Packing firms that stack boxes by hand at the end of a line lose people to back injuries, and have no floor for a fenced robot. They need a five-axis collaborative robot arm for palletising: it takes boxes from a conveyor, turns them about the upright and stacks them while people walk past. Halls are dusty and get hosed. Nothing outside may snag a box. It works two shifts a day. The tool end needs a state light visible from all round and a teach button.

We are a robot builder with our own machining, assembly and test floor, and the usual foundries, forges, extruders, moulders, sheet metal shops, electronics assemblers and parts dealers.

| Need | Target or limit |
|---|---|
| Volume | 400 a year |
| Payload at the tool face, gripper included | 30 kg |
| Reach, shoulder axis to wrist axis | 1522 mm |
| Speed: base and shoulder / elbow / wrist and tool | at least 110 / 130 / 180°/s |
| Turn of base and tool | at least ±270° |
| Repeatability | ±0.1 mm |
| Arm's mass | at most 65 kg |
| Protection | IP65 |
| Safety | ISO 10218-1, stop function PL d; contact limits of ISO/TS 15066 |
| Joint drive exchanged on site | within 2 h |
| Factory cost without cabinet | at most €13,000 |
| Pedestal (given) | seat Ø240; six M10 on Ø210; two 8 mm pins on Ø214, midway between bolts |
| Cabinet (given) | 48 V DC, 2300 W lasting, 90 A for 2 s; two small 48 V feeds, of which a stop cuts one; RS-485; M27 hybrid plug |
| Grippers (given) | ISO 9409-1 size 50: Ø63 spigot, Ø31.5 recess, 6 mm pin, but six M6 at 60°; M8 eight-pin plug, 24 V, 1 A |

# The design

**What 30 kg at full stretch asks**

The worst pose is the arm level with the tool pointing outward too. I allow 125 mm from the wrist axis to the tool face, so the load hangs 1.647 m from the shoulder: 30 × 9.81 × 1.647 = 485 Nm. I estimate that the arm's own weight brings this to 663 Nm. At the elbow the load gives 30 × 9.81 × 0.897 = 264 Nm, or about 316 with the forearm. At the wrist it gives 37 Nm, about 38 in all. The base axis lifts nothing, but its bearing takes about the same moment as tilt.

**Five axes that fold up beside each other**

One upright axis swings the arm. Three parallel level axes (J2, J3, J4) place the tool and keep it upright, and J5 turns the box. Levelling rods could replace the J4 drive, but they run outside the arm and open and close like scissors beside people. I drive J4 instead.

A forked elbow with both links in one plane stops when the tubes meet. I set the links side by side, 177 mm apart. The tubes have radii of 75 and 49 mm, so 53 mm stays free, about 41 at the bands near the elbow, and the forearm can fold back beside the upper arm until the wrist nears the shoulder housing. A hand needs 100 mm, so one can be crushed in that gap or at the housing. The controller must therefore end J3's fold at 26° between the links. There the wrist axis is 772 × sin 26° = 338 mm off the upper arm's middle line. Less 129 for the tool end, however it is tilted, and 90 for the housing, 119 mm stays free, and just over 100 at J1's cap. J3's second processor must enforce this and cut in early enough for the braking way. An arm needs 120 mm and a head 300, the gap beside the elbow stays narrow, J5 passes the forearm at 28 mm, and a gripper or box reaches further than the bare tool end, so that processor and J4's must also keep speed and force within the contact limits; these values are still to be worked out.

The links are nearly equal, 750 and 772 mm, and bring the wrist axis to 343 mm from the shoulder axis. A split of 950 and 572 would have the same reach, but with 100 mm left beside the upper tube it could come no nearer than 556 mm.

The tubes are sized for stiffness. The upper one is Ø150 with a 6 mm wall: I = π/64 × (150⁴ − 138⁴) = 7.0 million mm⁴. A Ø110 tube of the same wall has 2.7 million and would bend 2.6 times as far. The forearm is Ø98 with a 5 mm wall. Both are turned from 6061 and bonded, pinned and screwed to cast spigots in a fixture that holds the link's axes parallel.

**One drive in three sizes**

Repeatability of 0.1 mm at 1522 mm is an angle of 14 seconds of arc, so I want gears without backlash: strain wave sets. At J2 a size 40 set, good for a mean of 586 Nm, falls short of 663. Size 45 allows 819. At 160:1 and 75% efficiency the motor must give 663 / 120 = 5.5 Nm, and I choose one of 6 Nm lasting and 9 Nm peak. At 100:1 it would need 8.8 Nm for as long as the load is held. The joint is thus good for 720 Nm rated and 1080 peak. Its 125°/s is 3,330 rpm at the motor.

J1 gets the same drive. The payload alone has an inertia of 30 × 1.647² = 81 kg m². With 720 Nm that mass reaches 125°/s in 0.25 s; with the elbow's drive it would take 0.5 s. A size in between would mean a fourth family of parts.

The elbow has a size 40 set at 160:1 and a 2.9 Nm motor: 348 Nm against 316. J4 and J5 share a size 20 set at 100:1 with 0.65 Nm: 49 Nm against 38.

Each joint turns in a single crossed roller bearing. At J1 the tilting moment gives 2 × 663 / 0.110 = 12 kN on a static rating of 45 kN, a safety of about 3.6 with the weight added, and of 2.2 at J2's peak torque.

Behind the gear follow motor, spring-applied brake, two absolute encoders and a drive board, all round a hollow shaft. The output encoder has 20 bits, 1.2 seconds of arc. A turned plate with a boss draws the heat of the board's power bridge into the housing.

Joint torque sensors would sense contact more finely. I allow €300 apiece, so five would take €1,500 of the €13,000. I sense contact from motor current and the two encoders instead.

**Castings, turned rings and mouldings**

The housings are T-shaped, with a shelf inside that carries the drive: 16 mm thick in the large ones, with twelve M6 screws. No two of the five are alike. At 400 sets a year five pressure dies would weigh on the cost, and milling a hollow T from solid wastes most of the block. So they are sand cast in A356 round one core each, treated to T6 and milled from three sides. The elbow bend is cast the same way and milled at its two ends.

Nearly everything in a drive is round, so it is turned: 7075 for gear case, motor carrier and output flange, 6061 for the lighter plates. The caps come to 800 large, 400 medium and 800 small a year, which pays for three simple moulds in PC-ABS. The base is turned from a thick ring. With 1080 Nm of tilt its worst pedestal bolt sees 4 × 1080 / (6 × 0.21) = 3.4 kN, little for an M10, which in grade 8.8 is preloaded to about 27 kN.

**Water out, wires through**

Every turning seam has a lip seal at the roller bearing. Outside it a PTFE strip lies over the parting and a stretched rubber ring over that, with a greased lip at each edge. Caps and base cover close on foam gaskets.

All wires run inside, through a tube in the middle of each drive: 25 mm bore in J1 and J2, 20 in J3, 11 in the wrist. They are fine-stranded and lie loose with a slack loop. At J1 a free length of 630 mm takes one full turn each way at 360 / 0.63 = 570° per metre. The wrist's 290 mm are twisted hardest, by 360 / 0.29 = 1,240° per metre. As far as the elbow the power rail has three AWG14 wires a pole, 16 A each at 48 A.

A stop cuts the rail and the feed of brakes and gate drivers, so the brakes close by their springs. The other feed keeps processors and encoders awake.

**Assembly, and taking it apart again**

The drives are built as cartridges. The tubes are bonded to their castings, and the harness is then tied in while the ends are open. Each drive is bolted to its neighbour with a straight driver, joined with its housing and screwed from the cap's side. Then come board, plugs, seam rings and caps.

For exchange on site I don't want to strip the arm from one end. Under each seam ring a thin spanner reaches 17 collar screws. Slackened by two turns they leave their seats, and the joint twists 8° and lifts off through keyholes. With cap and board off, and in J1 and J5 a cable tie mount pulled from the motor's side, the shelf screws free the drive, which leaves by the housing's mouth.

**Against the brief**

- Volume: the processes suit 400 a year.
- Payload: not shown yet at full stretch. J2 bears 663 of 720 Nm, J3 316 of 348, J4 38 of 49. The first two have under a tenth to spare, on an estimated weight and gear efficiency. Both must be worked out from the pieces' masses and the gear maker's curves; if the margin goes, J2 and J3 need stronger motors. The motors sit in closed housings, so this pose is for passing through and not for waiting in; how long it may be held is to be worked out from their heat. With the tool level, a load centre more than some 35 mm beyond the tool face overloads J4, so the controller must refuse it.
- Reach: met, 1522 mm.
- Speed: met, 125 / 150 / 210°/s.
- Turn: met, ±360°. There are no hard stops; software watches the limits. The wires' life in torsion is to be tested, J5's first; if they fail early, its loop must be longer.
- Repeatability: to be tested.
- Mass: met by estimate, 58 kg.
- IP65: to be tested, the seams above all.
- Two-shift duty: to be tested for heat; the life of gears and bearings over the usual cycle is still to be calculated.
- Safety: missed at full speed near people, the rest to be tested. Each drive has a second processor and two brake switches in series, but no performance level is worked out yet; the stop function's must come to d before release. Contact forces must be measured. At full speed and stretch the load carries ½ × 81 × 2.18² = 192 J, where a few are allowed. A safety scanner must slow the arm before anyone comes within reach, to a speed found by measuring and watched by the second processors; that costs pace.
- Exchange within 2 h: to be tested. Renewing a wrist harness itself still means taking the pins out of a plug.
- Cost: not costed, and the scanner comes on top; every piece must be priced first. Sand castings, shared drives and sensing without torque sensors serve it.
- Pedestal: met. The cable socket stands 6 mm beyond the foot's edge, above the seat.
- Cabinet: plug and lines match, but the power isn't shown. With the gear efficiency assumed, J1 or J2 at rated torque and full speed draws 47 of 48 A, so the controller must cap the draw and share the power between them. Whether the cabinet can take the scanner's signal is to be checked.
- Grippers: met, with six threads. A gripper with the standard's four screws needs an adapter.
- Light and teach button: met. The light ring runs right round the tool end, with the button below it.
- Nothing to snag: missed in part. The arm's own wires run inside, but the cable socket at the base juts out, and at the tool end the gripper's socket stands out by 12 mm. A raised teach button would stand out by 6; I take a flat one that stands out by 1.4, with a bevelled rim that a box slides over. Smooth ramps must flank both sockets, and at the base slope down over the socket too, so that a box slides off even with the plugs in. They must stay clear of the light ring and come off to reach the pedestal bolts; their size is to be worked out.

The model that follows still lacks the limits on folding, the scanner and the ramps. All three hold up its release: the first two protect the people who walk past, the ramps the boxes.

design.py (build123d, millimetres) builds the pieces and their assembly, and ends with product, the parts list, where each made piece names the folder of its shop programs. Its other words: bodies: what moves as one, the first standing still; joins: how the copies of a body hold; joints: a tree, each at 0 in the pose drawn; couples: gears, screws, belts and cables; order: each copy with the way it comes from, and how far; show: about six seconds of the product at work; stands: false if it is held, hung or bolted down; mounted: what a wall, door or bench holds; yearly: how many are made in a year; spec: the ratings, loads, sizes and flows of such a product; drives: what moves each axis; tools: tool points with their payload; unit: two parts of one bought reducer or screw; harnesses: wires and cables with their ends, holds and runs, cut to length. Part 1 of 3:

FILE: design.py
"""Five-axis collaborative arm: five T-shaped joint modules in three sizes, two tubes, an elbow bend and a lit tool end."""
from collections import defaultdict
from dataclasses import dataclass
from functools import cache
from math import atan2, ceil, cos, degrees, radians, sin, tan
from types import SimpleNamespace

from build123d import *


# ---------------------------------------------------------------- links and pose
SHOULDER_HEIGHT = 235
UPPER_ARM = 750
FOREARM = 772
TOOL_REACH = 125  # from J4 to the tool face
UPPER_LEAN = 35.3  # from upright, toward +x
FORE_LEAN = -44
BASE_TURN = -22  # of the first bolt pocket, from +x
TOOL_TURN = -52  # of the tool socket, from +x

# ---------------------------------------------------------------- fits and standard parts
SLIP = 0.04  # off a spigot's diameter; also the bond line of glued seats
SHELL_PLAY = 0.1  # off the large spigots between housings, tubes and flanges; in the tubes it is the bond line
PRESS = 0.04  # on a pressed diameter, H7/s6
BOND = 0.1  # off the stator, which is bonded: 80 K would loosen a shrink fit in aluminium by as much
SEAL_FIT = 0.3  # a lip seal over its bore, and its lip under the shaft
BEARING_FIT = 0.01  # k5
LEAD = 0.5  # lead-in chamfer
EDGE = 0.3  # broken edge
PITCH = {2: 0.4, 2.5: 0.45, 3: 0.5, 4: 0.7, 5: 0.8, 6: 1, 8: 1.25, 10: 1.5, 12: 1.75}
CLEAR = {2: 2.4, 2.5: 2.9, 3: 3.4, 4: 4.5, 5: 5.5, 6: 6.6, 8: 9, 10: 11, 12: 13}
HEAD = {2: 3.8, 2.5: 4.5, 3: 5.5, 4: 7, 5: 8.5, 6: 10, 8: 13, 10: 16, 12: 18}  # ISO 4762
KEY = {2: 1.5, 2.5: 2, 3: 2.5, 4: 3, 5: 4, 6: 5, 8: 6, 10: 8, 12: 10}
SUNK_KEY = {3: 2, 4: 2.5, 5: 3, 6: 4}
SUNK_HEAD = 2.24  # ISO 10642, times the thread
SUNK_BELOW = 0.3  # a countersunk head under its face
# Screws in the load path are grade 12.9. They go in with a sealing thread lock, and the metal faces between base, flanges and housings with a non-setting sealant
PIN = 4  # dowels that clock the tubes and the tool flange

# ---------------------------------------------------------------- what all joint modules share
SEAM_GAP, SLIDE_GAP, SEAM_GRIP = 0.4, 0.2, 1  # the seam ring presses a PTFE band on a land of the flange and one of the housing; its stretch is a share of the band's thickness
SCARF, SCARF_GAP = 6, 0.4  # the band's ends overlap on a slant of so many degrees, and slide along each other as it warms
SEAM_LIP = SimpleNamespace(root=0.8, tip=0.25, squeeze=0.3)  # a greased lip along each inner edge of the seam ring bears on the shoulder beside it, and shuts the scarf off
# Between these lands a spanner reaches the screws of the parting. Slackened by two turns they leave their seats, and the whole joint twists off through keyholes.
TWIST = 8  # from a screw's seat to its keyhole; the dowel ends the turn at the joint's zero
COLLAR_HEX = {3: (4.5, 2), 5: (7, 3.5), 6: (8, 4)}  # flats and height of those screws' heads
GLAND_WIDTH, GLAND_DEPTH, GLAND_IN = 1.3, 0.75, 1.25  # O-ring grooves of the grease room and their distance from its wall, times the cord
TUBE_CORD = 1
TRACK_UNDER = 0.1  # the shaft seal's track under the bearing seat, so that the bearing passes it; within the h11 of ISO 6194
TUBE_COLLAR = 1.5
CUP_WALL = 0.6  # flexspline
LIP = 2.5  # centring lips of gear case and motor carrier
FLAT_PLAY = 0.3  # off the flats that drive the brake's hub, which the round seat alone centres
HUB_FLOAT = 0.8  # seat and flats run on under that hub, so that the brake's springs press its disc on the fixed plate
WAVE_PILOT = 3  # motor shaft in the wave generator
SPRING_T = 1  # wave spring as fitted
PLATE_RIM = 1.5  # brake plate over the carrier's rim
PLATE_SCREW = 3
PLATE_WALL, PLATE_SLOT, SLOT_UNDER = 2.5, 10, 7  # the brake plate's wall centres brake and encoder plate; their leads leave by its slots
CLIP_T, CLIP_WIDTH, CLIP_DEPTH, CLIP_LAND = 1.5, 2.3, 0.5, 0.08  # circlip of the SW series behind the rear bearing, and the way from it to the brake's hub as a share of the shaft
PILLAR_THREAD, PILLAR_AF, PILLAR_STUD = 3, 5, 6
LOWER_PILLAR, UPPER_PILLAR = 7, 8
ENCODER_T, RING_T, RING_TRACK, READ_GAP, SET_SCREW = 3, 6, 2.5, 0.4, (2, 3)
READER_DEPTH, READER_WIDTH, READER_HEIGHT, READER_EAR, READER_SCREW, READER_PITCH = 8, 20, 4, 2, 2, 15
READER_PEG, READER_PEG_PITCH = 2, 7
HEAT_PAD_T, HEAT_PAD_FITTED = 2, 1.6  # between a board's bridge and the boss of the encoder plate
GROMMET_RIM, GROMMET_NECK, GROMMET_WALL, GROMMET_OVER = 1, 5, 0.8, 1.03
BOARD_T, BOARD_HOLE, PEG_HOLE = 1.6, 3.2, 3
LINER_LAP = 1.5  # over both faces of a board, of the grommet that lines its hole; it is slit, and comes out to let a plug pass
MOUNT_PEG, MOUNT_PEG_LENGTH, MOUNT_SIDE, MOUNT_HEIGHT, MOUNT_SLOT = 4, 5, 8, 5, (5, 1.8)  # push-in tie mount
GASKET_T, GASKET_FITTED = 2, 1.35  # closed-cell foam
WASHER_T = 0.8  # sealing washers of the cap screws
CAP_DRAFT, CAP_TILT, WELL_DRAFT = 1, 3, 0.6
BEAD, BEAD_HEIGHT = 1, 2.5
NOTCH, NOTCH_WALL = 0.6, 0.6  # the notch from each screw well to the cap's edge: its depth as a share of the edge's radius, its wall of the cap's
EFFICIENCY = 0.75  # of a strain wave gear
PAD = 0.8  # machined pads above a cast face
FEED_TURN, FEED_ARC = 96, 22  # under the riser the shelf's web is as thick as the shelf is cast, so that it feeds it


class Size(SimpleNamespace):
    """One size of joint module. Heights z_ count from the edge of the seam ring on the output flange, toward the cap."""

    def __init__(self, **sizes):
        super().__init__(**sizes)
        s = self
        s.r = s.d / 2
        s.inner = s.r - s.wall
        s.rim_r = s.r - s.seam_t
        s.step_r = s.rim_r - s.slide_t
        s.room_r = s.cup_d / 2 + 1.5
        s.gear_seal_r = s.room_r + GLAND_IN * s.cord
        s.hub_seal_r = (s.tube_d + 7 + s.cord) / 2
        s.tube_root_r = s.tube_d / 2 - GLAND_DEPTH * TUBE_CORD
        s.track_d = s.bearing[1] - TRACK_UNDER
        s.z_head = s.land - PITCH[s.port_screws[0]]
        s.z_mouth = s.seam - s.land
        s.z_outer = s.flange_floor + 1
        s.z_cup = s.roller_width
        s.z_gear = s.z_cup + s.cup_length
        s.z_spline = s.z_gear - s.spline_width
        s.z_wave = s.z_gear - 1 - s.wave_width
        s.z_shaft = s.z_gear - 1 - WAVE_PILOT
        s.z_floor = s.z_gear + s.floor
        s.z_track = s.z_floor - s.bearing[3] - SPRING_T / 2
        s.z_stack = s.z_floor - s.trough + 1 + s.end_turns
        s.z_plate = s.z_stack + s.stack + s.end_turns + 1
        s.z_brake = s.z_plate + s.plate
        s.z_rear = s.z_brake - s.bearing[3]
        s.z_hub = s.z_brake + CLIP_T + CLIP_LAND * s.bearing[1]
        s.z_flats = s.z_hub - HUB_FLOAT
        s.z_pillar = s.z_brake + s.brake_height
        s.z_encoder = s.z_pillar + LOWER_PILLAR
        s.z_motor_ring = s.z_encoder - 0.5 - RING_T
        s.z_tube_bearing = s.z_motor_ring + RING_T - s.tube_bearing[3]
        s.z_tube_seal = s.z_tube_bearing + s.tube_bearing[3] / 2
        s.z_output_ring = s.z_encoder + ENCODER_T + 0.5
        s.z_board = s.z_encoder + ENCODER_T + UPPER_PILLAR
        s.pilot_r = s.carrier_d / 2 + 0.5
        s.rated, s.peak = (round(min(limit, torque * s.ratio * EFFICIENCY)) for limit, torque in zip(s.gear_limits, s.torques))
        s.amps = s.torques[0] / s.torque_constant


def radial(r, angle):
    return r * cos(radians(angle)), r * sin(radians(angle)), angle


def sockets(**entries):
    """From J1 on: family, the mouth as (x, y, the way it faces), and the nets from pin 1 on."""
    return {name: SimpleNamespace(ref=f"J{k + 1}", family=family, mouth=mouth, nets=nets.split()) for k, (name, (family, mouth, nets)) in enumerate(entries.items())}


def unit_sockets(r, motor_reader, output_reader, brake):
    return dict(motor_reader=("GH", radial(r, motor_reader), "+3V3 GND SCK1 MISO1 MOSI1 CS1"), output_reader=("GH", radial(r, output_reader), "+3V3 GND SCK2 MISO2 MOSI2 CS2"),
                brake=("GH", radial(r, brake), "SAFE BRAKE"))


# Boards: axis sockets take the wires out of the cable tube, which pass a grommet of that bore and are tied on a mount at tie; port sockets take those of the side port; heat_pad is (x, y, length, width)
MOTOR_LEAD = 180  # opposite the side port
POWER_NETS, CONTROL_NETS = "+48V +48V +48V GND GND GND", "LOGIC_FEED A SAFE_FEED B"
FOREARM_NETS, WRIST_NETS = "LOGIC_FEED A GND GND SAFE_FEED B", "LOGIC_FEED A GND SAFE_FEED B"
ARM_BOARD = SimpleNamespace(
    name="Arm drive board", d=140, hole=26, liner="Arm board grommet", bore=19, pillar_r=50, tie=(-15, -15), heat_pad=(0, 39, 42, 22),
    sockets=sockets(axis=("Mega-Fit", (5, -49, 180), POWER_NETS), port=("Mega-Fit", (51, -5, 0), POWER_NETS), motor=("Mega-Fit", radial(51, MOTOR_LEAD), "U U V W W U V V - W"),
                    **unit_sockets(68, 205, 250, 305), thermistor=("GH", radial(68, 160), "WINDING - GND"),
                    port_control=("Micro-Fit", (58, 12, 0), CONTROL_NETS), axis_control=("Micro-Fit", (-38, -22, 30), CONTROL_NETS)))
ELBOW_BOARD = SimpleNamespace(
    name="Elbow drive board", d=110, hole=ARM_BOARD.hole, liner=ARM_BOARD.liner, bore=ARM_BOARD.bore, pillar_r=41, tie=(0, -20), heat_pad=(0, 33, 36, 18), fuse=15,
    sockets=sockets(axis=("Micro-Fit", (0, -39, 90), f"FUSED FUSED {FOREARM_NETS}"), port=("Mega-Fit", (39, -6, 0), POWER_NETS), motor=("Mega-Fit", radial(39, MOTOR_LEAD), "U V W U V W"),
                    **unit_sockets(53, 205, 250, 300), thermistor=("GH", radial(53, 160), "WINDING - GND"), port_control=("Micro-Fit", (44, 10, 0), CONTROL_NETS)))
WRIST_BOARD = SimpleNamespace(
    name="Wrist drive board", d=67, hole=13, liner="Wrist board grommet", bore=9.5, pillar_r=26, tie=(-2, -13), heat_pad=(-9.5, 21, 10, 8), fuse=7,
    sockets=sockets(axis=("Micro-Fit", (11.5, -14.3, 253), f"FUSED {WRIST_NETS}"), port=("Micro-Fit", radial(29, 16), f"+48V +48V {FOREARM_NETS}"),
                    motor=("Micro-Fit", radial(27, MOTOR_LEAD), "U V W WINDING - GND"), **unit_sockets(31.5, 76, 262, 114)))

# collar is the output flange's white rim beside the seam ring. A ring of screws is (thread, length, count, radius), and of the port screws one is the dowel;
# a ball bearing is (name, bore, outside, width); leads are the lengths of the units' own wires.
# stock is what the casting carries on its machined faces; flare is how far the shelf widens to each side where it meets the wall; trough is how deep the carrier's floor is sunk for the end turns.
# gear_limits are for the mean over a cycle and for starts and stops, torques the motor's lasting and peak, in N m; torque_constant is per ampere rms.
LARGE = Size(
    name="Large", d=180, seat=112, collar=6, seam=10, seam_t=1.5, rim_height=68, rim_slant=20,
    cap_top=112, crown=3, cap_edge=11, cap_wall=2.5, cap_screws=(4, 10, 6, 78), lug_seat=12, lug=10,
    # housing and output flange
    wall=5.5, mouth_d=172, mouth_depth=9, spigot_d=144, spigot=12, flange_floor=6, port_ring=20, port_screws=(6, 20, 18, 80), dowel=6, land=2.5, slide_t=1, cord=2,
    stock=2.5, shelf=16, flare=6, shelf_screws=(6, 25, 12, 68.5), shelf_notch=8, tube_d=30, tube_bore=25,
    # crossed roller bearing and size 45 strain wave gear
    gear_size=45, ratio=160, gear_limits=(819, 1147), gear_d=145, roller_d=110, roller_width=26, roller=8, roller_kn=(31, 45), lip_seal=(120, 4), flange_screws=(8, 25, 12, 43),
    cup_d=115, cup_length=56, boss_d=72, boss=4, clamp=4, cup_screws=(12, 25, 8, 27), spline_width=19, stack_screws=(5, 75, 24, 67),
    wave_width=18, wave_screws=(4, 25, 4, 20.5),
    # motor, brake and encoders
    carrier_d=123, carrier_flange=149, floor=15, stator_d=115, stator_bore=74, stack=36, end_turns=7, trough=0, rotor_bore=56, lead_slot=20,
    bearing=("6810", 50, 65, 7), tube_bearing=("6706", 30, 37, 4), seal=5, seal_d=62, plate=11, hub_d=48, hub_flats=45, ring_bore=44, ring_d=54,
    brake_d=110, brake_height=20, brake_screws=(4, 20, 3, 50), board=ARM_BOARD,
    torques=(6, 9), torque_constant=0.14, brake="9.5 Nm 14 W", leads=dict(motor=85, thermistor=80, brake=46, motor_reader=60, output_reader=55),
    grams=dict(roller=(1480, 840), cup=270, spline=800, wave=1020, stator=1520, rotor=480, brake=(930, 130), ring=35))
MEDIUM = Size(
    name="Medium", d=150, seat=100, collar=5, seam=6, seam_t=1.5, rim_height=58, rim_slant=17,
    cap_top=87, crown=2, cap_edge=7, cap_wall=2.5, cap_screws=(4, 10, 6, 63.5), lug_seat=12, lug=10,
    # housing and output flange
    wall=5, mouth_d=143, mouth_depth=8, spigot_d=120, spigot=11, flange_floor=5, port_ring=16, port_screws=(5, 16, 18, 67), dowel=5, land=1.2, slide_t=0.8, cord=1,
    stock=2.5, shelf=8.5, flare=6, shelf_screws=(5, 16, 12, 58), shelf_notch=7, tube_d=25, tube_bore=20,
    # crossed roller bearing and size 40 strain wave gear
    gear_size=40, ratio=160, gear_limits=(586, 841), gear_d=123, roller_d=88, roller_width=22, roller=7, roller_kn=(22, 30), lip_seal=(98, 4), flange_screws=(8, 18, 12, 36),
    cup_d=102, cup_length=50, boss_d=64, boss=4, clamp=4, cup_screws=(10, 20, 8, 24), spline_width=17, stack_screws=(4, 65, 24, 57.2),
    wave_width=16, wave_screws=(3, 20, 6, 16.5),
    # motor, brake and encoders
    carrier_d=106, carrier_flange=125, floor=13, stator_d=100, stator_bore=65, stack=27, end_turns=6, trough=5, rotor_bore=50, lead_slot=16,
    bearing=("6808", 40, 52, 7), tube_bearing=("6705", 25, 32, 4), seal=4, seal_d=50, plate=11, hub_d=39, hub_flats=37, ring_bore=36, ring_d=46,
    brake_d=92, brake_height=14, brake_screws=(4, 16, 3, 41), board=ELBOW_BOARD,
    torques=(2.9, 5), torque_constant=0.105, brake="4.5 Nm 11 W", leads=dict(motor=75, thermistor=68, brake=38, motor_reader=47, output_reader=45),
    grams=dict(roller=(790, 560), cup=190, spline=370, wave=720, stator=900, rotor=265, brake=(450, 70), ring=28))
SMALL = Size(
    name="Small", d=98, seat=62, collar=4, seam=4, seam_t=1.2, rim_height=36, rim_slant=20,
    cap_top=76, crown=2, cap_edge=8.5, cap_wall=2, cap_screws=(3, 10, 4, 39.5), lug_seat=10, lug=8,
    # housing and output flange
    wall=4, mouth_d=92, mouth_depth=5, spigot_d=76, spigot=7, flange_floor=2, port_ring=11, port_screws=(3, 12, 18, 42.5), dowel=3, land=0.9, slide_t=0.8, cord=1,
    stock=2, shelf=6.5, flare=2, shelf_screws=(3, 12, 8, 36.5), shelf_notch=5, tube_d=15, tube_bore=11,
    # crossed roller bearing and size 20 strain wave gear
    gear_size=20, ratio=100, gear_limits=(64, 107), gear_d=70, roller_d=48, roller_width=18, roller=4, roller_kn=(6, 9), lip_seal=(54, 3), flange_screws=(4, 12, 12, 19),
    cup_d=51, cup_length=29, boss_d=32, boss=3, clamp=2, cup_screws=(5, 12, 8, 12), spline_width=8, stack_screws=(3, 45, 16, 31.2),
    wave_width=8, wave_screws=(3, 10, 4, 11.6),
    # motor, brake and encoders
    carrier_d=66, carrier_flange=79, floor=10, stator_d=60, stator_bore=39, stack=12, end_turns=4, trough=0, rotor_bore=33, lead_slot=10,
    bearing=("6706", 30, 37, 4), tube_bearing=("6702", 15, 21, 4), seal=4, seal_d=37, plate=9.5, hub_d=29, hub_flats=26, ring_bore=25, ring_d=33,
    brake_d=60, brake_height=11, brake_screws=(3, 12, 3, 26), board=WRIST_BOARD,
    torques=(0.65, 1.4), torque_constant=0.12, brake="1 Nm 6 W", leads=dict(motor=60, brake=35, motor_reader=30, output_reader=27),
    grams=dict(roller=(180, 210), cup=30, spline=100, wave=90, stator=170, rotor=35, brake=(150, 25), ring=12))

# Where a tube sits on a spigot, under a blue band. Each is bonded with retaining compound, pinned and screwed in a fixture that holds the link's two axes parallel;
# at the joint's peak torque the bond bears 2.5 MPa at most. Spigots and their countersunk screws (thread, length, count, from the tube's end)
SHOULDER_END = SimpleNamespace(name="Shoulder", d=180, band=31, band_t=1.5, spigot_d=166, spigot=30, bore=144, screws=(6, 16, 16, 17))
ELBOW_END = SimpleNamespace(name="Elbow", d=151, band=22, band_t=1.3, spigot_d=139, spigot=30, bore=121, screws=(5, 12, 12, 14), turn=0)
BEND_END = SimpleNamespace(name="Forearm", d=120, band=15, band_t=1.2, spigot_d=108, spigot=26, bore=92, screws=(4, 12, 16, 9.5))
WRIST_END = SimpleNamespace(name="Wrist", d=99, band=11, band_t=1.2, spigot_d=89, spigot=22, bore=76, screws=(3, 10, 12, 7), turn=180)  # its cap looks the other way
STRETCH = 0.01  # a band is this share smaller than its seat, and lies between two shoulders

# Housings: length of the side port, radius of the blend, and the tube end that it takes (none: the next output flange)
J1 = SimpleNamespace(name="J1", size=LARGE, port=106, blend=10, end=None, speed=125)
J2 = SimpleNamespace(name="J2", size=LARGE, port=112, blend=10, end=SHOULDER_END, speed=125)
J3 = SimpleNamespace(name="J3", size=MEDIUM, port=90, blend=10, end=ELBOW_END, speed=150)
J4 = SimpleNamespace(name="J4", size=SMALL, port=57, blend=6, end=WRIST_END, speed=210)
J5 = SimpleNamespace(name="J5", size=SMALL, port=60, blend=6, end=None, speed=210)
JOINT_RANGE = 360
PORT_UNDER = 0.5  # the port's radius under the barrel's

BEND_LENGTH, BEND_OFFSET, BEND_WALL = 96, 72, 5
UPPER_D, UPPER_BORE, UPPER_FLARE = 150, 138, (4, 5, 20, 30)  # flare: straight, its radius, slope, its radius
FORE_D, FORE_BORE, FORE_FLARE = 98, 88, (12, 15, 26, 50)
UPPER_LENGTH = UPPER_ARM - J2.port - J3.port
FORE_LENGTH = FOREARM - BEND_LENGTH - J4.port

# ---------------------------------------------------------------- base
BASE_D, FOOT, CONE_TOP = 240, 26, 102
BASE_HEIGHT = SHOULDER_HEIGHT - LARGE.seat - LARGE.collar
BASE_BOLT, BASE_BOLTS, BOLT_R = 10, 6, 105  # size and circle of the bolts
POCKET_FLOOR, POCKET_ROOT, POCKET_FLARE, POCKET_R = 23, 10.5, 40, 104.5  # the root is as round as a cutter of that reach
BASE_BORE, BASE_STEP = 166, 80
COVER_D, COVER_T, COVER_RECESS, COVER_SCREWS, COVER_SEAL_D = 193, 3, 3.5, (3, 8, 6, 90.5), 173
BASE_DOWEL, BASE_DOWEL_R, BASE_DOWEL_DEPTH = 8, 107, 10
INLET_Z, INLET_FACE, INLET_SPOT, INLET_BORE, INLET_NECK = 50, 102, 44, 20, 12  # M27 flange socket at the rear
INLET_FLANGE, INLET_FLANGE_T, INLET_BARREL, INLET_LENGTH, INLET_SCREWS = 32, 3, 27, 24, (3, 10, 4, 17.5)
EARTH_SCREW, EARTH_R, EARTH_ANGLE, EARTH_LUG, BASE_TIE_ANGLE = 4, 77.5, 200, 1, 150

# ---------------------------------------------------------------- tool end, measured down from J5's seam ring
NECK, LIGHT = 13, 11
TOOL_LENGTH = TOOL_REACH - SMALL.seat
ISO_SPIGOT, ISO_HEIGHT, ISO_RECESS, ISO_DEPTH, ISO_R, ISO_THREAD, ISO_COUNT = 63, 7, 31.5, 6, 25, 6, 6
LIGHT_BORE, MIXING_DEPTH = 93, 1.5  # a groove behind the light ring spreads the light round the posts between the windows
WINDOWS, WINDOW_HEIGHT, WINDOW_D, WINDOW_R = 6, 4, 50, 57  # each window is a disc's cut, from this radius
CORD, GROOVE_W, GROOVE_DEPTH, GROOVE_IN = 1.2, 1.6, 0.9, 1.9  # O-rings under the light ring
LEDGE_D, LEDGE_TOP, LEDGE_BOTTOM, NECK_BORE, CUP_BORE, CUP_FLOOR = 62, 12, 16, 74, 78, 46
TOOL_SCREWS, TOOL_BOARD_SCREWS, TOOL_PIN_DEPTH = (3, 20, 6, 42), (2.5, 5, 3, 33.5), 6.5
PIN_SLOT = 0.6  # the neck takes its second dowel in a slot this much longer than wide, along the line of the two
TOOL_BOARD = SimpleNamespace(
    name="Tool board", d=73, hole=20, liner="Tool board grommet", bore=16, tie=(0, -17),
    sockets=sockets(axis=("Micro-Fit", (19, -7.5, 270), "- LOGIC_FEED A GND - B"), tool=("upright GH", (17, 14, 0), "AI0 AI1 DI1 DI0 TOOL_POWER DO1 DO0 GND"), button=("upright GH", (-18, -8, 180), "BUTTON GND")))
SOCKET_Z, SOCKET_FACE, SOCKET_SPOT, SOCKET_THREAD, SOCKET_PITCH, SOCKET_NECK = 35, 48.4, 12, 8, 1, 8
SOCKET_BODY = (10, 4, 8, 13)  # hexagon's flats and height, barrel's diameter and length


# ---------------------------------------------------------------- features
class Round(float):
    """A corner's radius in a profile; a plain number there is a chamfer."""


@dataclass
class Holes:
    """Like holes. Each place has its z pointing out of the metal."""
    places: list
    d: float
    depth: float
    kind: str = "drill"  # or tap, ream
    through: bool = False
    counterbore: tuple = None  # diameter, depth
    countersink: float = 0
    pitch: float = 0

    def __post_init__(self):
        self.pitch = self.pitch or (PITCH[self.d] if self.kind == "tap" else 0)
        self.core = round(self.d - (0.2 if self.kind == "ream" else self.pitch), 2)
        self.core_depth = self.depth + (0 if self.through else {"drill": 0, "ream": 1, "tap": 2 * self.pitch}[self.kind])


UP = (Align.CENTER, Align.CENTER, Align.MIN)
DOWN = (Align.CENTER, Align.CENTER, Align.MAX)
FLIP = Rot(180, 0, 0)


def circle_of(count, r, z, start=0, down=False):
    return [Rot(0, 0, start + 360 * k / count) * Pos(r, 0, z) * (FLIP if down else Location()) for k in range(count)]


def spokes_of(count, r, z, start=0):
    return [place * Rot(0, 90, 0) for place in circle_of(count, r, z, start)]


def bolt_circle(screws, z, down=False):
    count, r = screws[2:]
    return circle_of(count, r, z, 180 / count, down)


def tapped(places, thread, engaged, countersink=0):
    return Holes(places, thread, engaged + 2 * PITCH[thread], "tap", countersink=countersink)


def passing(places, thread, depth, sunk=0):
    return Holes(places, CLEAR[thread], depth, through=True, counterbore=(HEAD[thread] + 0.5, sunk) if sunk else None)


def countersunk(places, thread, depth):
    return Holes(places, CLEAR[thread], depth, through=True, countersink=round(SUNK_HEAD * thread + 2 * SUNK_BELOW, 2))


def section(points):
    """Half section of a round piece from corners (r, z), (r, z, chamfer) or (r, z, Round(radius))."""
    with BuildSketch(Plane.XZ) as sketch:
        with BuildLine():
            Polyline(*[p[:2] for p in points], close=True)
        make_face()
        for r, z, size in (p for p in points if len(p) == 3):
            (fillet if isinstance(size, Round) else chamfer)(sketch.vertices().sort_by_distance((r, z, 0))[0], float(size))
    return sketch.sketch


def turned(points, *patterns):
    """A revolved profile with its holes."""
    with BuildPart() as piece:
        revolve(section(points), Axis.Z)
        drill(*patterns)
    return piece.part


def ring(bore, outside, z0, z1):
    return turned([(bore / 2, z0), (outside / 2, z0), (outside / 2, z1), (bore / 2, z1)])


def drill(*patterns):
    """Cuts the holes into the piece that is being built."""
    for h in patterns:
        mouth = [(h.d / 2, 0.2)]
        if h.counterbore:
            mouth = [(h.counterbore[0] / 2, 0.2), (h.counterbore[0] / 2, -h.counterbore[1]), (h.d / 2, -h.counterbore[1])]
        if h.countersink:
            mouth = [(h.countersink / 2 + 0.2, 0.2), (h.d / 2, (h.d - h.countersink) / 2)]
        core = [(h.core / 2, -h.depth), (h.core / 2, -h.core_depth)] if h.core_depth > h.depth else []
        hole = turned([(0, 0.2), *mouth, (h.d / 2, -h.depth), *core, (0, -h.core_depth)])
        add([place * hole for place in h.places], mode=Mode.SUBTRACT)


def rim_slots(places, width):
    """Cuts slots through a wall, from each place up to the rim."""
    with Locations(*places):
        Box(width, width, 4 * width, align=UP, mode=Mode.SUBTRACT)


def gland(s, r, z):
    """Cuts an O-ring's groove into the face at z, whichever way that looks."""
    add(ring(2 * r - GLAND_WIDTH * s.cord, 2 * r + GLAND_WIDTH * s.cord, z - GLAND_DEPTH * s.cord, z + GLAND_DEPTH * s.cord), mode=Mode.SUBTRACT)


def port_places(s, z, turn=0):
    """The dowel, then the screws."""
    return circle_of(*s.port_screws[2:], z, turn)


def flange_seat_holes(s, face=Location()):
    """Threads and dowel hole of a face that takes an output flange."""
    thread, length = s.port_screws[:2]
    dowel, *screws = (face * p for p in port_places(s, 0))
    return [tapped(screws, thread, length - s.collar - s.z_head), Holes([dowel], s.dowel, s.dowel + 1, "ream")]


def end_screw_places(end, r, face):
    return [face * p for p in spokes_of(end.screws[2], r, end.screws[3], 180 / end.screws[2])]


def end_pin_place(end, r, face):
    return face * spokes_of(1, r, end.screws[3], 180)[0]


def spigot_holes(end, face):
    wall = (end.spigot_d - end.bore) / 2 + 0.5
    return [Holes(end_screw_places(end, end.spigot_d / 2, face), end.screws[0], wall, "tap", through=True),
            Holes([face * spigot_tie_place(end, end.spigot_d / 2)], MOUNT_PEG, wall, through=True),
            Holes([end_pin_place(end, end.spigot_d / 2, face)], PIN, wall, "ream", through=True)]


def spigot_tie_place(end, r):
    return spokes_of(1, r, MOUNT_SIDE)[0]


def spigot(end, stock=0, longer=0):
    r = (end.spigot_d - SHELL_PLAY) / 2 + stock
    return turned([(0, -1), (r, -1), (r, end.spigot + longer, 2 * LEAD), (0, end.spigot + longer)])


# ---------------------------------------------------------------- base
def base_profile():
    return [(COVER_D / 2 + 0.5, 0, EDGE), (BASE_D / 2, 0, 1), (BASE_D / 2, FOOT, Round(30)), (LARGE.r, CONE_TOP, Round(40)), (LARGE.r, BASE_HEIGHT, EDGE),
            (LARGE.spigot_d / 2, BASE_HEIGHT, LEAD), (LARGE.spigot_d / 2, BASE_STEP, LEAD), (BASE_BORE / 2, BASE_STEP), (BASE_BORE / 2, COVER_RECESS + GASKET_FITTED),
            (COVER_SEAL_D / 2, COVER_RECESS + GASKET_FITTED), (COVER_SEAL_D / 2, COVER_RECESS), (COVER_D / 2 + 0.5, COVER_RECESS)]


INLET = Location(Plane((0, INLET_FACE, INLET_Z), x_dir=(1, 0, 0), z_dir=(0, 1, 0)))
EARTH = Rot(0, 0, EARTH_ANGLE) * Pos(EARTH_R, 0, BASE_STEP) * FLIP
BASE_TIE = Rot(0, 0, BASE_TIE_ANGLE) * Pos(EARTH_R - 1, 0, BASE_STEP) * FLIP * Rot(0, 0, -90)


def base_holes():
    return [*flange_seat_holes(LARGE, Pos(0, 0, BASE_HEIGHT)),
            passing(circle_of(BASE_BOLTS, BOLT_R, POCKET_FLOOR), BASE_BOLT, POCKET_FLOOR),
            Holes(circle_of(2, BASE_DOWEL_R, 0, 90, down=True), BASE_DOWEL, BASE_DOWEL_DEPTH, "ream"),
            tapped(bolt_circle(COVER_SCREWS, COVER_RECESS, down=True), COVER_SCREWS[0], COVER_SCREWS[1] - COVER_T),
            tapped([EARTH], EARTH_SCREW, 2 * EARTH_SCREW), Holes([BASE_TIE], MOUNT_PEG, MOUNT_PEG_LENGTH + 1),
            Holes([INLET], INLET_BORE, INLET_FACE - BASE_BORE / 2 + 1, through=True),
            tapped([INLET * p for p in bolt_circle(INLET_SCREWS, 0)], INLET_SCREWS[0], INLET_SCREWS[1] - INLET_FLANGE_T)]


def make_base():
    apex, reach = POCKET_R - POCKET_ROOT / sin(radians(POCKET_FLARE)), BASE_D / 4
    with BuildSketch() as pocket:
        Polygon((apex, 0), *[(apex + reach, side * reach * tan(radians(POCKET_FLARE))) for side in (-1, 1)], align=None)
        fillet(pocket.vertices().sort_by(Axis.X)[0], POCKET_ROOT)
    with BuildPart() as base:
        revolve(section(base_profile()), Axis.Z)
        for place in circle_of(BASE_BOLTS, 0, POCKET_FLOOR):
            extrude(place * pocket.sketch, BASE_HEIGHT, mode=Mode.SUBTRACT)
        with Locations(INLET):
            Cylinder(INLET_SPOT / 2, reach, align=UP, mode=Mode.SUBTRACT)
        drill(*base_holes())
    return base.part


def base_cover_holes():
    return [countersunk(bolt_circle(COVER_SCREWS, 0, down=True), COVER_SCREWS[0], COVER_T)]


def make_base_cover():
    with BuildPart() as cover:
        Cylinder(COVER_D / 2, COVER_T, align=UP)
        drill(*base_cover_holes())
    return cover.part


def make_base_gasket():
    return ring(BASE_BORE, COVER_SEAL_D - SEAM_GAP, 0, GASKET_T)


# ---------------------------------------------------------------- housings and caps: origin where the axes cross, z toward the cap, x along the side port
def rim_plane(s, above=0):
    slant = radians(s.rim_slant)
    return Plane((0, 0, s.rim_height), x_dir=(cos(slant), 0, sin(slant)), z_dir=(-sin(slant), 0, cos(slant))).offset(above)


def port_face(j):
    return Location(Plane((j.port, 0, 0), x_dir=(0, 0, 1), z_dir=(1, 0, 0)))


def lug_places(s):
    """The level seats of the cap's bosses, a little under the slanted rim."""
    return [Pos(0, 0, round(s.rim_height + (p.position.X - s.lug) * tan(radians(s.rim_slant)) - 2)) * p for p in bolt_circle(s.cap_screws, 0)]


def pad_radius(s):
    return s.carrier_flange / 2 + 0.5


def housing_skin(j, stock=0):
    s = j.size
    with BuildPart() as skin:
        Cylinder(s.r, 2 * s.d, rotation=(0, 0, 180))
        Cylinder(s.r - PORT_UNDER, s.d, align=UP, rotation=(0, 90, 0))
        fillet([e for e in skin.edges() if e.geom_type not in (GeomType.LINE, GeomType.CIRCLE)], j.blend)
        split(bisect_by=rim_plane(s, stock), keep=Keep.BOTTOM)
        split(bisect_by=Plane.XY.offset(s.z_mouth - s.seat - stock))
        split(bisect_by=Plane.YZ.offset(j.port + stock), keep=Keep.BOTTOM)
    return skin.part


def housing_room(j, stock=0):
    """The cored inside: barrel and port, less the shelf that carries the drive and the lugs for the cap."""
    s = j.size
    z0, pad_r, flare = s.z_floor - s.seat, pad_radius(s), s.flare
    z1, port_r = z0 + s.shelf, s.inner - 2 * PORT_UNDER
    bore_r, ring_depth = (j.end.bore / 2, s.wall) if j.end else (s.spigot_d / 2 - stock, s.port_ring)
    web = [(s.inner - flare, z0 + PAD), (s.inner + 1, z0 + PAD - flare - 1), (s.inner + 1, z1 - PAD + flare + 1), (s.inner - flare, z1 - PAD)]
    neck_r = pad_r + 0.1 - stock
    feed_neck = [(s.pilot_r, z0), (neck_r, z0), (neck_r, z0 - s.stock), (s.inner + 1, z0 - s.stock), (s.inner + 1, z1 + s.stock), (neck_r, z1 + s.stock), (neck_r, z1), (s.pilot_r, z1)]
    with BuildPart() as shelf:
        revolve(Rot(0, 0, 90) * section([(0, z0 + PAD), *web, (0, z1 - PAD)]), Axis.Z, 180)
        with BuildSketch(Plane.YZ):
            Polygon(*web, *[(-r, z) for r, z in web[::-1]], align=None)
        extrude(amount=pad_r + 1)
        with Locations((0, 0, z0 - stock)):
            Cylinder(pad_r, s.shelf + 2 * stock, align=UP)
        revolve(Rot(0, 0, FEED_TURN - FEED_ARC / 2) * section(feed_neck), Axis.Z, FEED_ARC)
        Cylinder(s.pilot_r - stock, s.d, mode=Mode.SUBTRACT)
        with Locations(Rot(0, 0, MOTOR_LEAD) * Pos(s.pilot_r, 0, 0)):
            Cylinder(s.shelf_notch, s.d, mode=Mode.SUBTRACT)
    with BuildPart() as room:
        Cylinder(s.inner, 2 * s.d, rotation=(0, 0, 180))
        add(port_face(j) * turned([(0, -j.port), (port_r, -j.port), (port_r, -ring_depth, Round(3)), (bore_r, -ring_depth), (bore_r, s.r), (0, s.r)]))
        add(shelf.part, mode=Mode.SUBTRACT)
        for place in lug_places(s):
            with BuildSketch(Plane(place).offset(-s.lug)):
                with Locations((s.lug / 2, 0)):
                    SlotCenterToCenter(s.lug, s.lug)
            extrude(amount=s.lug + 1.5, mode=Mode.SUBTRACT)
    return room.part


def housing_holes(j):
    s = j.size
    return [passing(bolt_circle(s.shelf_screws, s.z_floor - s.seat, down=True), s.shelf_screws[0], s.shelf),
            Holes(lug_places(s), s.cap_screws[0], s.lug, "tap", through=True),
            *(spigot_holes(j.end, port_face(j)) if j.end else flange_seat_holes(s, port_face(j)))]


def make_housing(j):
    s = j.size
    mouth, r = s.z_mouth - s.seat, s.mouth_d / 2
    with BuildPart() as housing:
        add(housing_skin(j))
        if j.end:
            add(port_face(j) * spigot(j.end))
        add(housing_room(j), mode=Mode.SUBTRACT)
        revolve(section([(0, mouth), (r + EDGE, mouth), (r, mouth + EDGE), (r, mouth + s.mouth_depth), (0, mouth + s.mouth_depth)]), Axis.Z, mode=Mode.SUBTRACT)
        add(ring(2 * s.step_r, 2 * s.d, mouth, mouth + s.land), mode=Mode.SUBTRACT)
        with Locations(*lug_places(s)):
            Cylinder(s.lug_seat / 2, s.lug, align=UP, mode=Mode.SUBTRACT)
        if not j.end:
            with Locations(port_face(j)):
                Cone(s.spigot_d / 2 - LEAD, s.spigot_d / 2 + LEAD, 2 * LEAD, align=DOWN, mode=Mode.SUBTRACT)
        drill(*housing_holes(j))
    return housing.part


def dome(s, inset):
    """The cap's outside, or a surface so far within it: a drafted wall under a crowned top that falls away from the port."""
    foot = s.rim_height - s.r * tan(radians(s.rim_slant)) - 5
    crown_r = s.r ** 2 / (2 * s.crown)
    with BuildPart() as shape:
        with Locations((0, 0, foot)):
            Cone(s.r - inset, s.r - inset - s.d * tan(radians(CAP_DRAFT)), s.d, align=UP, rotation=(0, 0, 180))
        with Locations(Pos(0, 0, s.cap_top) * Rot(0, -CAP_TILT, 0) * Pos(0, 0, -crown_r)):
            Sphere(crown_r - inset, rotation=(90, 0, 0), mode=Mode.INTERSECT)
        fillet(shape.faces().filter_by(GeomType.SPHERE).edges(), s.cap_edge - inset)
    return shape.part


def cap_skin(s):
    with BuildPart() as skin:
        add(dome(s, -BEAD))
        split(bisect_by=rim_plane(s, GASKET_FITTED + BEAD_HEIGHT), keep=Keep.BOTTOM)
        add(dome(s, 0))
        split(bisect_by=rim_plane(s, GASKET_FITTED))
    return skin.part


def drafted_pin(r, z, length):
    return turned([(0, z), (r, z), (r + length * tan(radians(WELL_DRAFT)), z + length), (0, z + length)])


def cap_bosses(s):
    return [place * drafted_pin(s.lug_seat / 2 - 0.3, 0, s.d) for place in lug_places(s)]


def cap_ribs(s):
    """They tie the long bosses to the wall."""
    tip = s.cap_wall / 4
    root = tip + s.cap_top * tan(radians(WELL_DRAFT))
    with BuildPart() as ribs:
        for place in lug_places(s):
            with BuildSketch(Plane(place * Plane.YZ.location)):
                Polygon((-tip, 0), (tip, 0), (root, s.cap_top), (-root, s.cap_top), align=None)
            extrude(amount=2 * s.lug_seat)
        split(bisect_by=rim_plane(s, GASKET_FITTED + 1))
    return ribs.part


def cap_wells(s):
    return [place * drafted_pin(HEAD[s.cap_screws[0]] / 2 + 0.3, s.cap_wall, s.d) for place in lug_places(s)]


def cap_notches(s, wall=0):
    """From each well out through the rounded edge; with a wall, the plastic that lies round them."""
    half, r = HEAD[s.cap_screws[0]] / 2 + 1 + wall, s.cap_screws[3]
    with BuildPart() as notches:
        for place in bolt_circle(s.cap_screws, 0):
            top = s.cap_top + place.position.X * tan(radians(CAP_TILT)) - s.crown * (r / s.r) ** 2
            with BuildSketch(Plane(place).offset(top - NOTCH * s.cap_edge - wall)):
                with Locations((s.cap_edge, 0)):
                    SlotCenterToCenter(2 * s.cap_edge, 2 * half)
            extrude(amount=2 * s.cap_edge, taper=-CAP_DRAFT)
    return notches.part


def make_cap(s):
    with BuildPart() as room:
        add(dome(s, s.cap_wall))
        add(cap_bosses(s), mode=Mode.SUBTRACT)
        add(cap_ribs(s), mode=Mode.SUBTRACT)
        add(cap_notches(s, NOTCH_WALL * s.cap_wall), mode=Mode.SUBTRACT)
    with BuildPart() as feet:
        add(cap_bosses(s))
        split(bisect_by=rim_plane(s, GASKET_FITTED), keep=Keep.BOTTOM)
    with BuildPart() as cap:
        add(cap_skin(s))
        add(room.part, mode=Mode.SUBTRACT)
        add(feet.part)
        add(cap_wells(s), mode=Mode.SUBTRACT)
        add(cap_notches(s), mode=Mode.SUBTRACT)
        drill(passing([place * FLIP for place in lug_places(s)], s.cap_screws[0], s.cap_wall))
    return cap.part


def make_cap_gasket(s):
    with BuildPart() as gasket:
        with BuildSketch():
            for r, mode in ((s.r - 0.3, Mode.ADD), (s.inner + 0.3, Mode.SUBTRACT)):
                Ellipse(r / cos(radians(s.rim_slant)), r, mode=mode)
        extrude(amount=GASKET_T)
    return gasket.part


def band_profile(d, width, bore_r):
    return [(bore_r, 0), (d / 2, 0, Round(0.5)), (d / 2, width, Round(0.5)), (bore_r, width)]


def make_seam_ring(s):
    bore_r, lip = s.rim_r - SEAM_GRIP * s.slide_t, SEAM_LIP
    edge = [(bore_r, -lip.squeeze), (bore_r + lip.tip, -lip.squeeze), (bore_r + lip.root, SEAM_GAP / 2), (s.r, SEAM_GAP / 2, Round(0.5))]
    return turned(edge + [(r, s.seam - z, *corner) for r, z, *corner in edge[::-1]])


def make_band(end):
    return turned(band_profile(end.d, end.band, (1 - STRETCH) * (end.d / 2 - end.band_t)))


def make_slide_ring(s):
    """A strip, laid round with its scarfed ends side by side."""
    r, width = s.step_r + s.slide_t / 2, s.seam - SLIDE_GAP
    with BuildLine() as scarf:
        Helix(radians(360) * r * tan(radians(SCARF)), width + 2 * SCARF_GAP, r, center=(0, 0, -SCARF_GAP))
    with BuildPart() as band:
        add(ring(2 * s.step_r, 2 * s.rim_r, 0, width))
        with BuildSketch(Plane.XZ):
            with Locations((r, -SCARF_GAP)):
                Rectangle(2 * s.slide_t, SCARF_GAP)
        sweep(path=scarf.line, is_frenet=True, mode=Mode.SUBTRACT)
    return band.part


# ---------------------------------------------------------------- tubes and elbow bend
def tube_profile(wide, narrow, length, d, bore, flare):
    straight, convex, slope, concave = flare
    z = wide.band + straight
    seat0, seat1 = wide.d / 2 - wide.band_t, narrow.d / 2 - narrow.band_t
    r0, r1 = wide.spigot_d / 2, narrow.spigot_d / 2
    return [(r0, 0, LEAD), (seat0, 0, EDGE), (seat0, wide.band), (wide.d / 2 - 0.5, wide.band), (wide.d / 2 - 0.5, z, Round(convex)), (d / 2, z + slope, Round(concave)),
            (d / 2, length - narrow.band), (seat1, length - narrow.band), (seat1, length, EDGE), (r1, length, LEAD), (r1, length - narrow.spigot - 1),
            (bore / 2, length - narrow.spigot - 2), (bore / 2, z + slope - 3), (r0, wide.spigot + 1)]


def tube_holes(wide, narrow, length):
    holes = []
    for end, face in ((wide, Location()), (narrow, Pos(0, 0, length) * FLIP * Rot(0, 0, narrow.turn))):
        r, wall = end.d / 2 - end.band_t, (end.d - end.spigot_d) / 2
        holes += [countersunk(end_screw_places(end, r, face), end.screws[0], wall), Holes([end_pin_place(end, r, face)], PIN, wall, "ream", through=True)]
    return holes


UPPER_TUBE = (SHOULDER_END, ELBOW_END, UPPER_LENGTH)
FORE_TUBE = (BEND_END, WRIST_END, FORE_LENGTH)


def make_upper_tube():
    return turned(tube_profile(*UPPER_TUBE, UPPER_D, UPPER_BORE, UPPER_FLARE), *tube_holes(*UPPER_TUBE))


def make_forearm_tube():
    return turned(tube_profile(*FORE_TUBE, FORE_D, FORE_BORE, FORE_FLARE), *tube_holes(*FORE_TUBE))


BEND_FACE = Location(Plane((BEND_LENGTH, 0, -BEND_OFFSET), x_dir=(0, 0, 1), z_dir=(1, 0, 0)))


def bend_body(inset):
    """Circles that fan through a right angle between two quarter ellipses, from J3's flange to the forearm."""
    r0, r1 = MEDIUM.r, BEND_END.d / 2 - PORT_UNDER
    with BuildPart() as body:
        for turn in (radians(22.5 * k) for k in range(5)):
            inside, outside = (Vector(BEND_LENGTH - (BEND_LENGTH + side * r0) * cos(turn), 0, -(BEND_OFFSET + side * r1) * sin(turn)) for side in (-1, 1))
            with BuildSketch(Plane((inside + outside) / 2, x_dir=inside - outside, z_dir=(outside - inside).cross(Vector(0, 1, 0)))):
                Circle((inside - outside).length / 2 - inset)
        loft()
    return body.part


def bend_room(stock=0):
    with BuildPart() as room:
        add(bend_body(BEND_WALL))
        split(bisect_by=Plane.XY.offset(-MEDIUM.port_ring), keep=Keep.BOTTOM)
        split(bisect_by=Plane.YZ.offset(BEND_LENGTH - BEND_WALL), keep=Keep.BOTTOM)
        with Locations((0, 0, -MEDIUM.port_ring - 1)):
            Cylinder(MEDIUM.spigot_d / 2 - stock, MEDIUM.r, align=UP)
        with Locations(BEND_FACE * Pos(0, 0, -BEND_WALL - 1)):
            Cylinder(BEND_END.bore / 2, MEDIUM.r, align=UP)
    return room.part


def bend_holes():
    return [*flange_seat_holes(MEDIUM), *spigot_holes(BEND_END, BEND_FACE)]


def make_elbow_bend():
    with BuildPart() as bend:
        add(bend_body(0))
        add(BEND_FACE * spigot(BEND_END))
        add(bend_room(), mode=Mode.SUBTRACT)
        Cone(MEDIUM.spigot_d / 2 - LEAD, MEDIUM.spigot_d / 2 + LEAD, 2 * LEAD, align=DOWN, mode=Mode.SUBTRACT)
        drill(*bend_holes())
    return bend.part

# ---------------------------------------------------------------- made pieces of a drive
def output_flange_profile(s):
    bore_r, spigot_r, hub_r = s.tube_d / 2 + 0.5, (s.spigot_d - SHELL_PLAY) / 2, s.port_screws[3] - HEAD[s.port_screws[0]]
    return [(bore_r, -s.spigot, LEAD), (spigot_r, -s.spigot, LEAD), (spigot_r, -s.collar), (s.r, -s.collar, EDGE), (s.r, 0, EDGE), (s.step_r, 0), (s.step_r, s.land),
            (hub_r, s.land), (hub_r, s.flange_floor, EDGE), (s.roller_d / 2, s.flange_floor, EDGE), (s.roller_d / 2, 0), (bore_r, 0)]


def output_flange_holes(s):
    """Keyholes, the seats of the collar screws, and the holes for the roller bearing's screws."""
    eye = HEAD[s.port_screws[0]] + 0.5
    return [Holes(port_places(s, s.land, TWIST)[1:], eye, s.collar + s.land, through=True), Holes(port_places(s, s.land)[1:], eye, s.land - s.z_head),
            passing(bolt_circle(s.flange_screws, 0), s.flange_screws[0], s.spigot)]


def twist_slot_widths(s):
    """For the dowel, then for each screw."""
    return [s.dowel + 0.1] + [CLEAR[s.port_screws[0]]] * (s.port_screws[2] - 1)


def make_output_flange(s):
    count, r = s.port_screws[2:]
    with BuildPart() as flange:
        revolve(section(output_flange_profile(s)), Axis.Z)
        gland(s, s.hub_seal_r, 0)
        with BuildSketch(Plane.XY.offset(-s.collar)):
            for k, width in enumerate(twist_slot_widths(s)):
                with BuildLine(mode=Mode.PRIVATE):
                    path = CenterArc((0, 0), r, 360 * k / count, TWIST)
                SlotArc(path, width)
        extrude(amount=s.collar + s.land, mode=Mode.SUBTRACT)
        drill(*output_flange_holes(s))
    return flange.part


def cable_tube_profile(s):
    """It slides in its bearing, with 0.01 of play left at 80 K; an O-ring seals that fit and turns the inner ring."""
    foot, top = -s.spigot - TUBE_COLLAR, s.z_output_ring + RING_T
    collar_r, seat_r, r, ring_r = ((s.tube_d + more) / 2 for more in (3, 1 + PRESS, -SLIP, -1 - SLIP))
    return [(s.tube_bore / 2, foot), (collar_r, foot), (collar_r, -s.spigot), (seat_r, -s.spigot), (seat_r, -1), (r, 0), (r, s.z_output_ring, 0.2), (ring_r, s.z_output_ring),
            (ring_r, top, EDGE), (s.tube_bore / 2, top)]


def make_cable_tube(s):
    half = GLAND_WIDTH * TUBE_CORD / 2
    with BuildPart() as tube:
        revolve(section(cable_tube_profile(s)), Axis.Z)
        add(ring(2 * s.tube_root_r, s.tube_d, s.z_tube_seal - half, s.z_tube_seal + half), mode=Mode.SUBTRACT)
    return tube.part


def clamp_ring_profile(s):
    return [(s.tube_d / 2 + 0.5, 0), (s.boss_d / 2 + 1, 0, 1), (s.boss_d / 2 + 1, s.clamp), (s.tube_d / 2 + 0.5, s.clamp)]


def clamp_ring_holes(s):
    return [passing(bolt_circle(s.cup_screws, s.clamp), s.cup_screws[0], s.clamp)]


def make_clamp_ring(s):
    return turned(clamp_ring_profile(s), *clamp_ring_holes(s))


def gear_case_profile(s):
    bore_r, seat_r, r = s.room_r, s.gear_d / 2, min(s.gear_d / 2 + 3, s.carrier_flange / 2)
    return [(bore_r, s.z_cup), (seat_r, s.z_cup), (seat_r, s.z_cup - LIP, LEAD), (r, s.z_cup - LIP, EDGE), (r, s.z_spline + LIP, EDGE), (seat_r, s.z_spline + LIP, LEAD),
            (seat_r, s.z_spline), (bore_r, s.z_spline)]


def gear_case_holes(s):
    return [passing(bolt_circle(s.stack_screws, s.z_spline), s.stack_screws[0], s.z_spline - s.z_cup)]


def make_gear_case(s):
    with BuildPart() as case:
        revolve(section(gear_case_profile(s)), Axis.Z)
        for z in (s.z_cup, s.z_spline):
            gland(s, s.gear_seal_r, z)
        drill(*gear_case_holes(s))
    return case.part


def stack_head(s):
    """Where the heads bear of the screws through bearing, gear case and circular spline."""
    return s.z_gear + 1.5 * s.stack_screws[0] - s.stack_screws[1]


def plate_screw_places(s, r):
    return spokes_of(4, r, s.z_plate + (s.plate - PLATE_RIM) / 2 - 0.5, 45)


def carrier_tie_place(s, r):
    return Rot(0, 0, -45) * plate_screw_places(s, r)[0]


def motor_lead_slot(s):
    """Open to the rim, so that the stator goes in with its leads."""
    return circle_of(1, s.stator_d / 2, s.z_stack + s.stack, MOTOR_LEAD)


def land_radius(bearing):
    """A shoulder of this bore touches only the outer ring."""
    return bearing[2] / 2 - (bearing[2] - bearing[1]) / 6


def motor_carrier_profile(s):
    bearing_r, pocket = s.bearing[2] / 2, s.z_floor - s.bearing[3] - SPRING_T
    land_r, top, flange_r = land_radius(s.bearing), s.z_brake - PLATE_RIM, s.carrier_flange / 2
    return [(s.seal_d / 2, s.z_gear, LEAD), (s.gear_d / 2, s.z_gear), (s.gear_d / 2, s.z_gear - LIP, LEAD), (flange_r, s.z_gear - LIP, EDGE), (flange_r, s.z_floor, EDGE),
            (s.pilot_r - 0.05, s.z_floor), (s.pilot_r - 0.05, s.z_floor + 3), (s.carrier_d / 2, s.z_floor + 4), (s.carrier_d / 2, top), (s.stator_d / 2, top, LEAD),
            (s.stator_d / 2, s.z_stack), (s.stator_d / 2 - 1, s.z_stack), (s.stator_d / 2 - 1, s.z_floor), (bearing_r, s.z_floor, EDGE), (bearing_r, pocket),
            (land_r, pocket), (land_r, s.z_gear + s.seal), (s.seal_d / 2, s.z_gear + s.seal)]


def motor_carrier_holes(s):
    wall = (s.carrier_d - s.stator_d) / 2 + 0.5
    return [tapped(bolt_circle(s.stack_screws, s.z_gear, down=True), s.stack_screws[0], 1.5 * s.stack_screws[0]),
            tapped(bolt_circle(s.shelf_screws, s.z_floor), s.shelf_screws[0], s.shelf_screws[1] - s.shelf),
            countersunk(plate_screw_places(s, s.carrier_d / 2), PLATE_SCREW, wall), Holes([carrier_tie_place(s, s.carrier_d / 2)], MOUNT_PEG, wall, through=True)]


def trough_diameters(s):
    """The front end turns lie round the bearing's boss, which leaves room for a longer stack."""
    return s.stator_bore - 1, s.stator_d - 2


def make_motor_carrier(s):
    with BuildPart() as carrier:
        revolve(section(motor_carrier_profile(s)), Axis.Z)
        if s.trough:
            add(ring(*trough_diameters(s), s.z_floor - s.trough, s.z_floor), mode=Mode.SUBTRACT)
        gland(s, s.gear_seal_r, s.z_gear)
        rim_slots(motor_lead_slot(s), s.lead_slot)
        drill(*motor_carrier_holes(s))
    return carrier.part


def clip_groove_d(s):
    return s.bearing[1] - 2 * CLIP_DEPTH


def motor_shaft_profile(s, stock=0):
    """The rear bearing takes the gear's thrust both ways, between a shoulder and a circlip. In the rear end a sealed bearing carries the cable tube and shuts the grease in.
    The seal's track is induction hardened to 56 HRC and plunge ground."""
    track_r, seat_r, stop_r = s.track_d / 2 + stock, (s.bearing[1] + BEARING_FIT) / 2 + stock, s.bearing[1] / 2 + s.bearing[3] / 4
    rotor_r, hub_r, ring_r = ((d - SLIP) / 2 for d in (s.rotor_bore, s.hub_d, s.ring_bore))
    bore_r, pocket_r, collar_r, top = s.tube_d / 2 + 1, (s.tube_bearing[2] - BEARING_FIT) / 2, s.rotor_bore / 2 + 1, s.z_motor_ring + RING_T
    return [(bore_r, s.z_shaft), (track_r, s.z_shaft, LEAD), (track_r, s.z_track - LEAD), (seat_r, s.z_track), (seat_r, s.z_floor), (stop_r, s.z_floor), (stop_r, s.z_floor + 1), (collar_r, s.z_floor + 1),
            (collar_r, s.z_stack), (rotor_r, s.z_stack), (rotor_r, s.z_stack + s.stack + 1), (stop_r, s.z_stack + s.stack + 3), (stop_r, s.z_rear), (seat_r, s.z_rear),
            (seat_r, s.z_flats, EDGE), (hub_r, s.z_flats), (hub_r, s.z_motor_ring, EDGE), (ring_r, s.z_motor_ring), (ring_r, top, EDGE), (pocket_r, top, EDGE),
            (pocket_r, s.z_tube_bearing), (land_radius(s.tube_bearing), s.z_tube_bearing), (bore_r, s.z_tube_bearing - 2)]


def motor_shaft_holes(s):
    return [tapped(bolt_circle(s.wave_screws, s.z_shaft, down=True), s.wave_screws[0], s.wave_screws[1] - (s.z_shaft - s.z_wave))]


def make_motor_shaft(s):
    with BuildPart() as shaft:
        revolve(section(motor_shaft_profile(s)), Axis.Z)
        add(ring(clip_groove_d(s), s.rotor_bore, s.z_brake, s.z_brake + CLIP_T), mode=Mode.SUBTRACT)
        with Locations(*circle_of(2, (s.hub_flats - FLAT_PLAY) / 2, s.z_flats)):  # two flats drive the brake's hub
            Box(s.hub_d, s.hub_d, s.hub_d, align=(Align.MIN, Align.CENTER, Align.MIN), mode=Mode.SUBTRACT)
        drill(*motor_shaft_holes(s))
    return shaft.part


def brake_plate_profile(s):
    """One chucking gives the rear bearing's seat and the bore that centres brake and encoder plate. The brake clamps the bearing's outer ring."""
    bearing_r, land_r, spigot_r, bore_r, top = s.bearing[2] / 2, land_radius(s.bearing), (s.stator_d - SLIP) / 2, s.brake_d / 2, s.z_encoder + ENCODER_T
    return [(land_r, s.z_plate), (spigot_r, s.z_plate, LEAD), (spigot_r, s.z_brake - PLATE_RIM), (s.carrier_d / 2, s.z_brake - PLATE_RIM), (s.carrier_d / 2, s.z_brake + 1),
            (bore_r + PLATE_WALL, s.z_brake + 2), (bore_r + PLATE_WALL, top, EDGE), (bore_r, top, LEAD), (bore_r, s.z_brake), (bearing_r, s.z_brake, EDGE), (bearing_r, s.z_rear), (land_r, s.z_rear)]


def brake_head(s):
    return s.z_brake - 1.5 * s.brake_screws[0] + s.brake_screws[1]


def brake_plate_holes(s):
    return [tapped(bolt_circle(s.brake_screws, s.z_brake), s.brake_screws[0], 1.5 * s.brake_screws[0]),
            tapped(plate_screw_places(s, s.stator_d / 2), PLATE_SCREW, 2 * PLATE_SCREW), Holes([carrier_tie_place(s, s.stator_d / 2)], MOUNT_PEG + 0.5, MOUNT_PEG_LENGTH + 1)]


def toward(s, socket):
    """The turn about the joint's axis to a socket of its board."""
    return Rot(0, 0, s.board.sockets[socket].mouth[2])


def brake_plate_slots(s):
    return [toward(s, socket) * Pos(s.brake_d / 2, 0, s.z_pillar - SLOT_UNDER) for socket in ("brake", "motor_reader")]


def make_brake_plate(s):
    with BuildPart() as plate:
        revolve(section(brake_plate_profile(s)), Axis.Z)
        rim_slots(brake_plate_slots(s), PLATE_SLOT)
        drill(*brake_plate_holes(s))
    return plate.part


def pillar_places(board, z):
    return circle_of(4, board.pillar_r, z, 45)


def reader_places(s):
    """On the encoder plate: the motor's reader hangs under it, the output's stands on it."""
    r = s.ring_d / 2 + READ_GAP + READER_DEPTH / 2
    return [toward(s, "motor_reader") * Pos(r, 0, 0) * FLIP, toward(s, "output_reader") * Pos(r, 0, ENCODER_T)]


def reader_ears(z):
    return circle_of(2, READER_PITCH / 2, z, 90)


READER_PEGS = circle_of(2, READER_PEG_PITCH / 2, 0, 90)
BOSS_TOP = ENCODER_T + UPPER_PILLAR - HEAT_PAD_FITTED


def encoder_plate_profile(s, top=ENCODER_T):
    bore_r, r = s.tube_d / 2 + 1.5, (s.brake_d - SLIP) / 2
    return [(bore_r, 0), (r, 0, EDGE), (r, top), (bore_r, top)]


def encoder_plate_holes(s):
    return [passing(pillar_places(s.board, ENCODER_T), PILLAR_THREAD, ENCODER_T),
            Holes([reader * ear for reader in reader_places(s) for ear in reader_ears(0)], READER_SCREW, ENCODER_T, "tap", through=True),
            Holes([reader * peg for reader in reader_places(s) for peg in READER_PEGS], READER_PEG, ENCODER_T, "ream", through=True)]


def make_encoder_plate(s):
    """Its boss takes the bridge's heat, and its rim, set in with thermal paste, passes it on through brake plate and carrier to the housing."""
    with BuildPart() as plate:
        revolve(section(encoder_plate_profile(s)), Axis.Z)
        with Locations((*s.board.heat_pad[:2], ENCODER_T)):
            Box(*s.board.heat_pad[2:], BOSS_TOP - ENCODER_T, align=UP)
        drill(*encoder_plate_holes(s))
    return plate.part


def board_holes(board):
    """(x, y, diameter) of the screw holes, then of the tie mount's."""
    places, d = ([FLIP * p for p in tool_board_screw_places(0)], TOOL_BOARD_SCREWS[0] + 0.2) if board is TOOL_BOARD else (pillar_places(board, 0), BOARD_HOLE)
    return [(p.position.X, p.position.Y, d) for p in places] + [(*board.tie, MOUNT_PEG)]


def socket_pegs(socket):
    """Where a Molex header's pegs go through the board."""
    (x, y, turn), columns = socket.mouth, len(socket.nets) // 2
    behind = {"Mega-Fit": 8.6, "Micro-Fit": 4.6}.get(socket.family)
    aside = 5.7 * (columns - 1) / 2 if socket.family == "Mega-Fit" and columns > 2 else 2.35 if columns > 3 else 0
    return [Pos(x, y) * Rot(0, 0, turn) * Pos(-behind, side) for side in {-aside, aside} if behind]
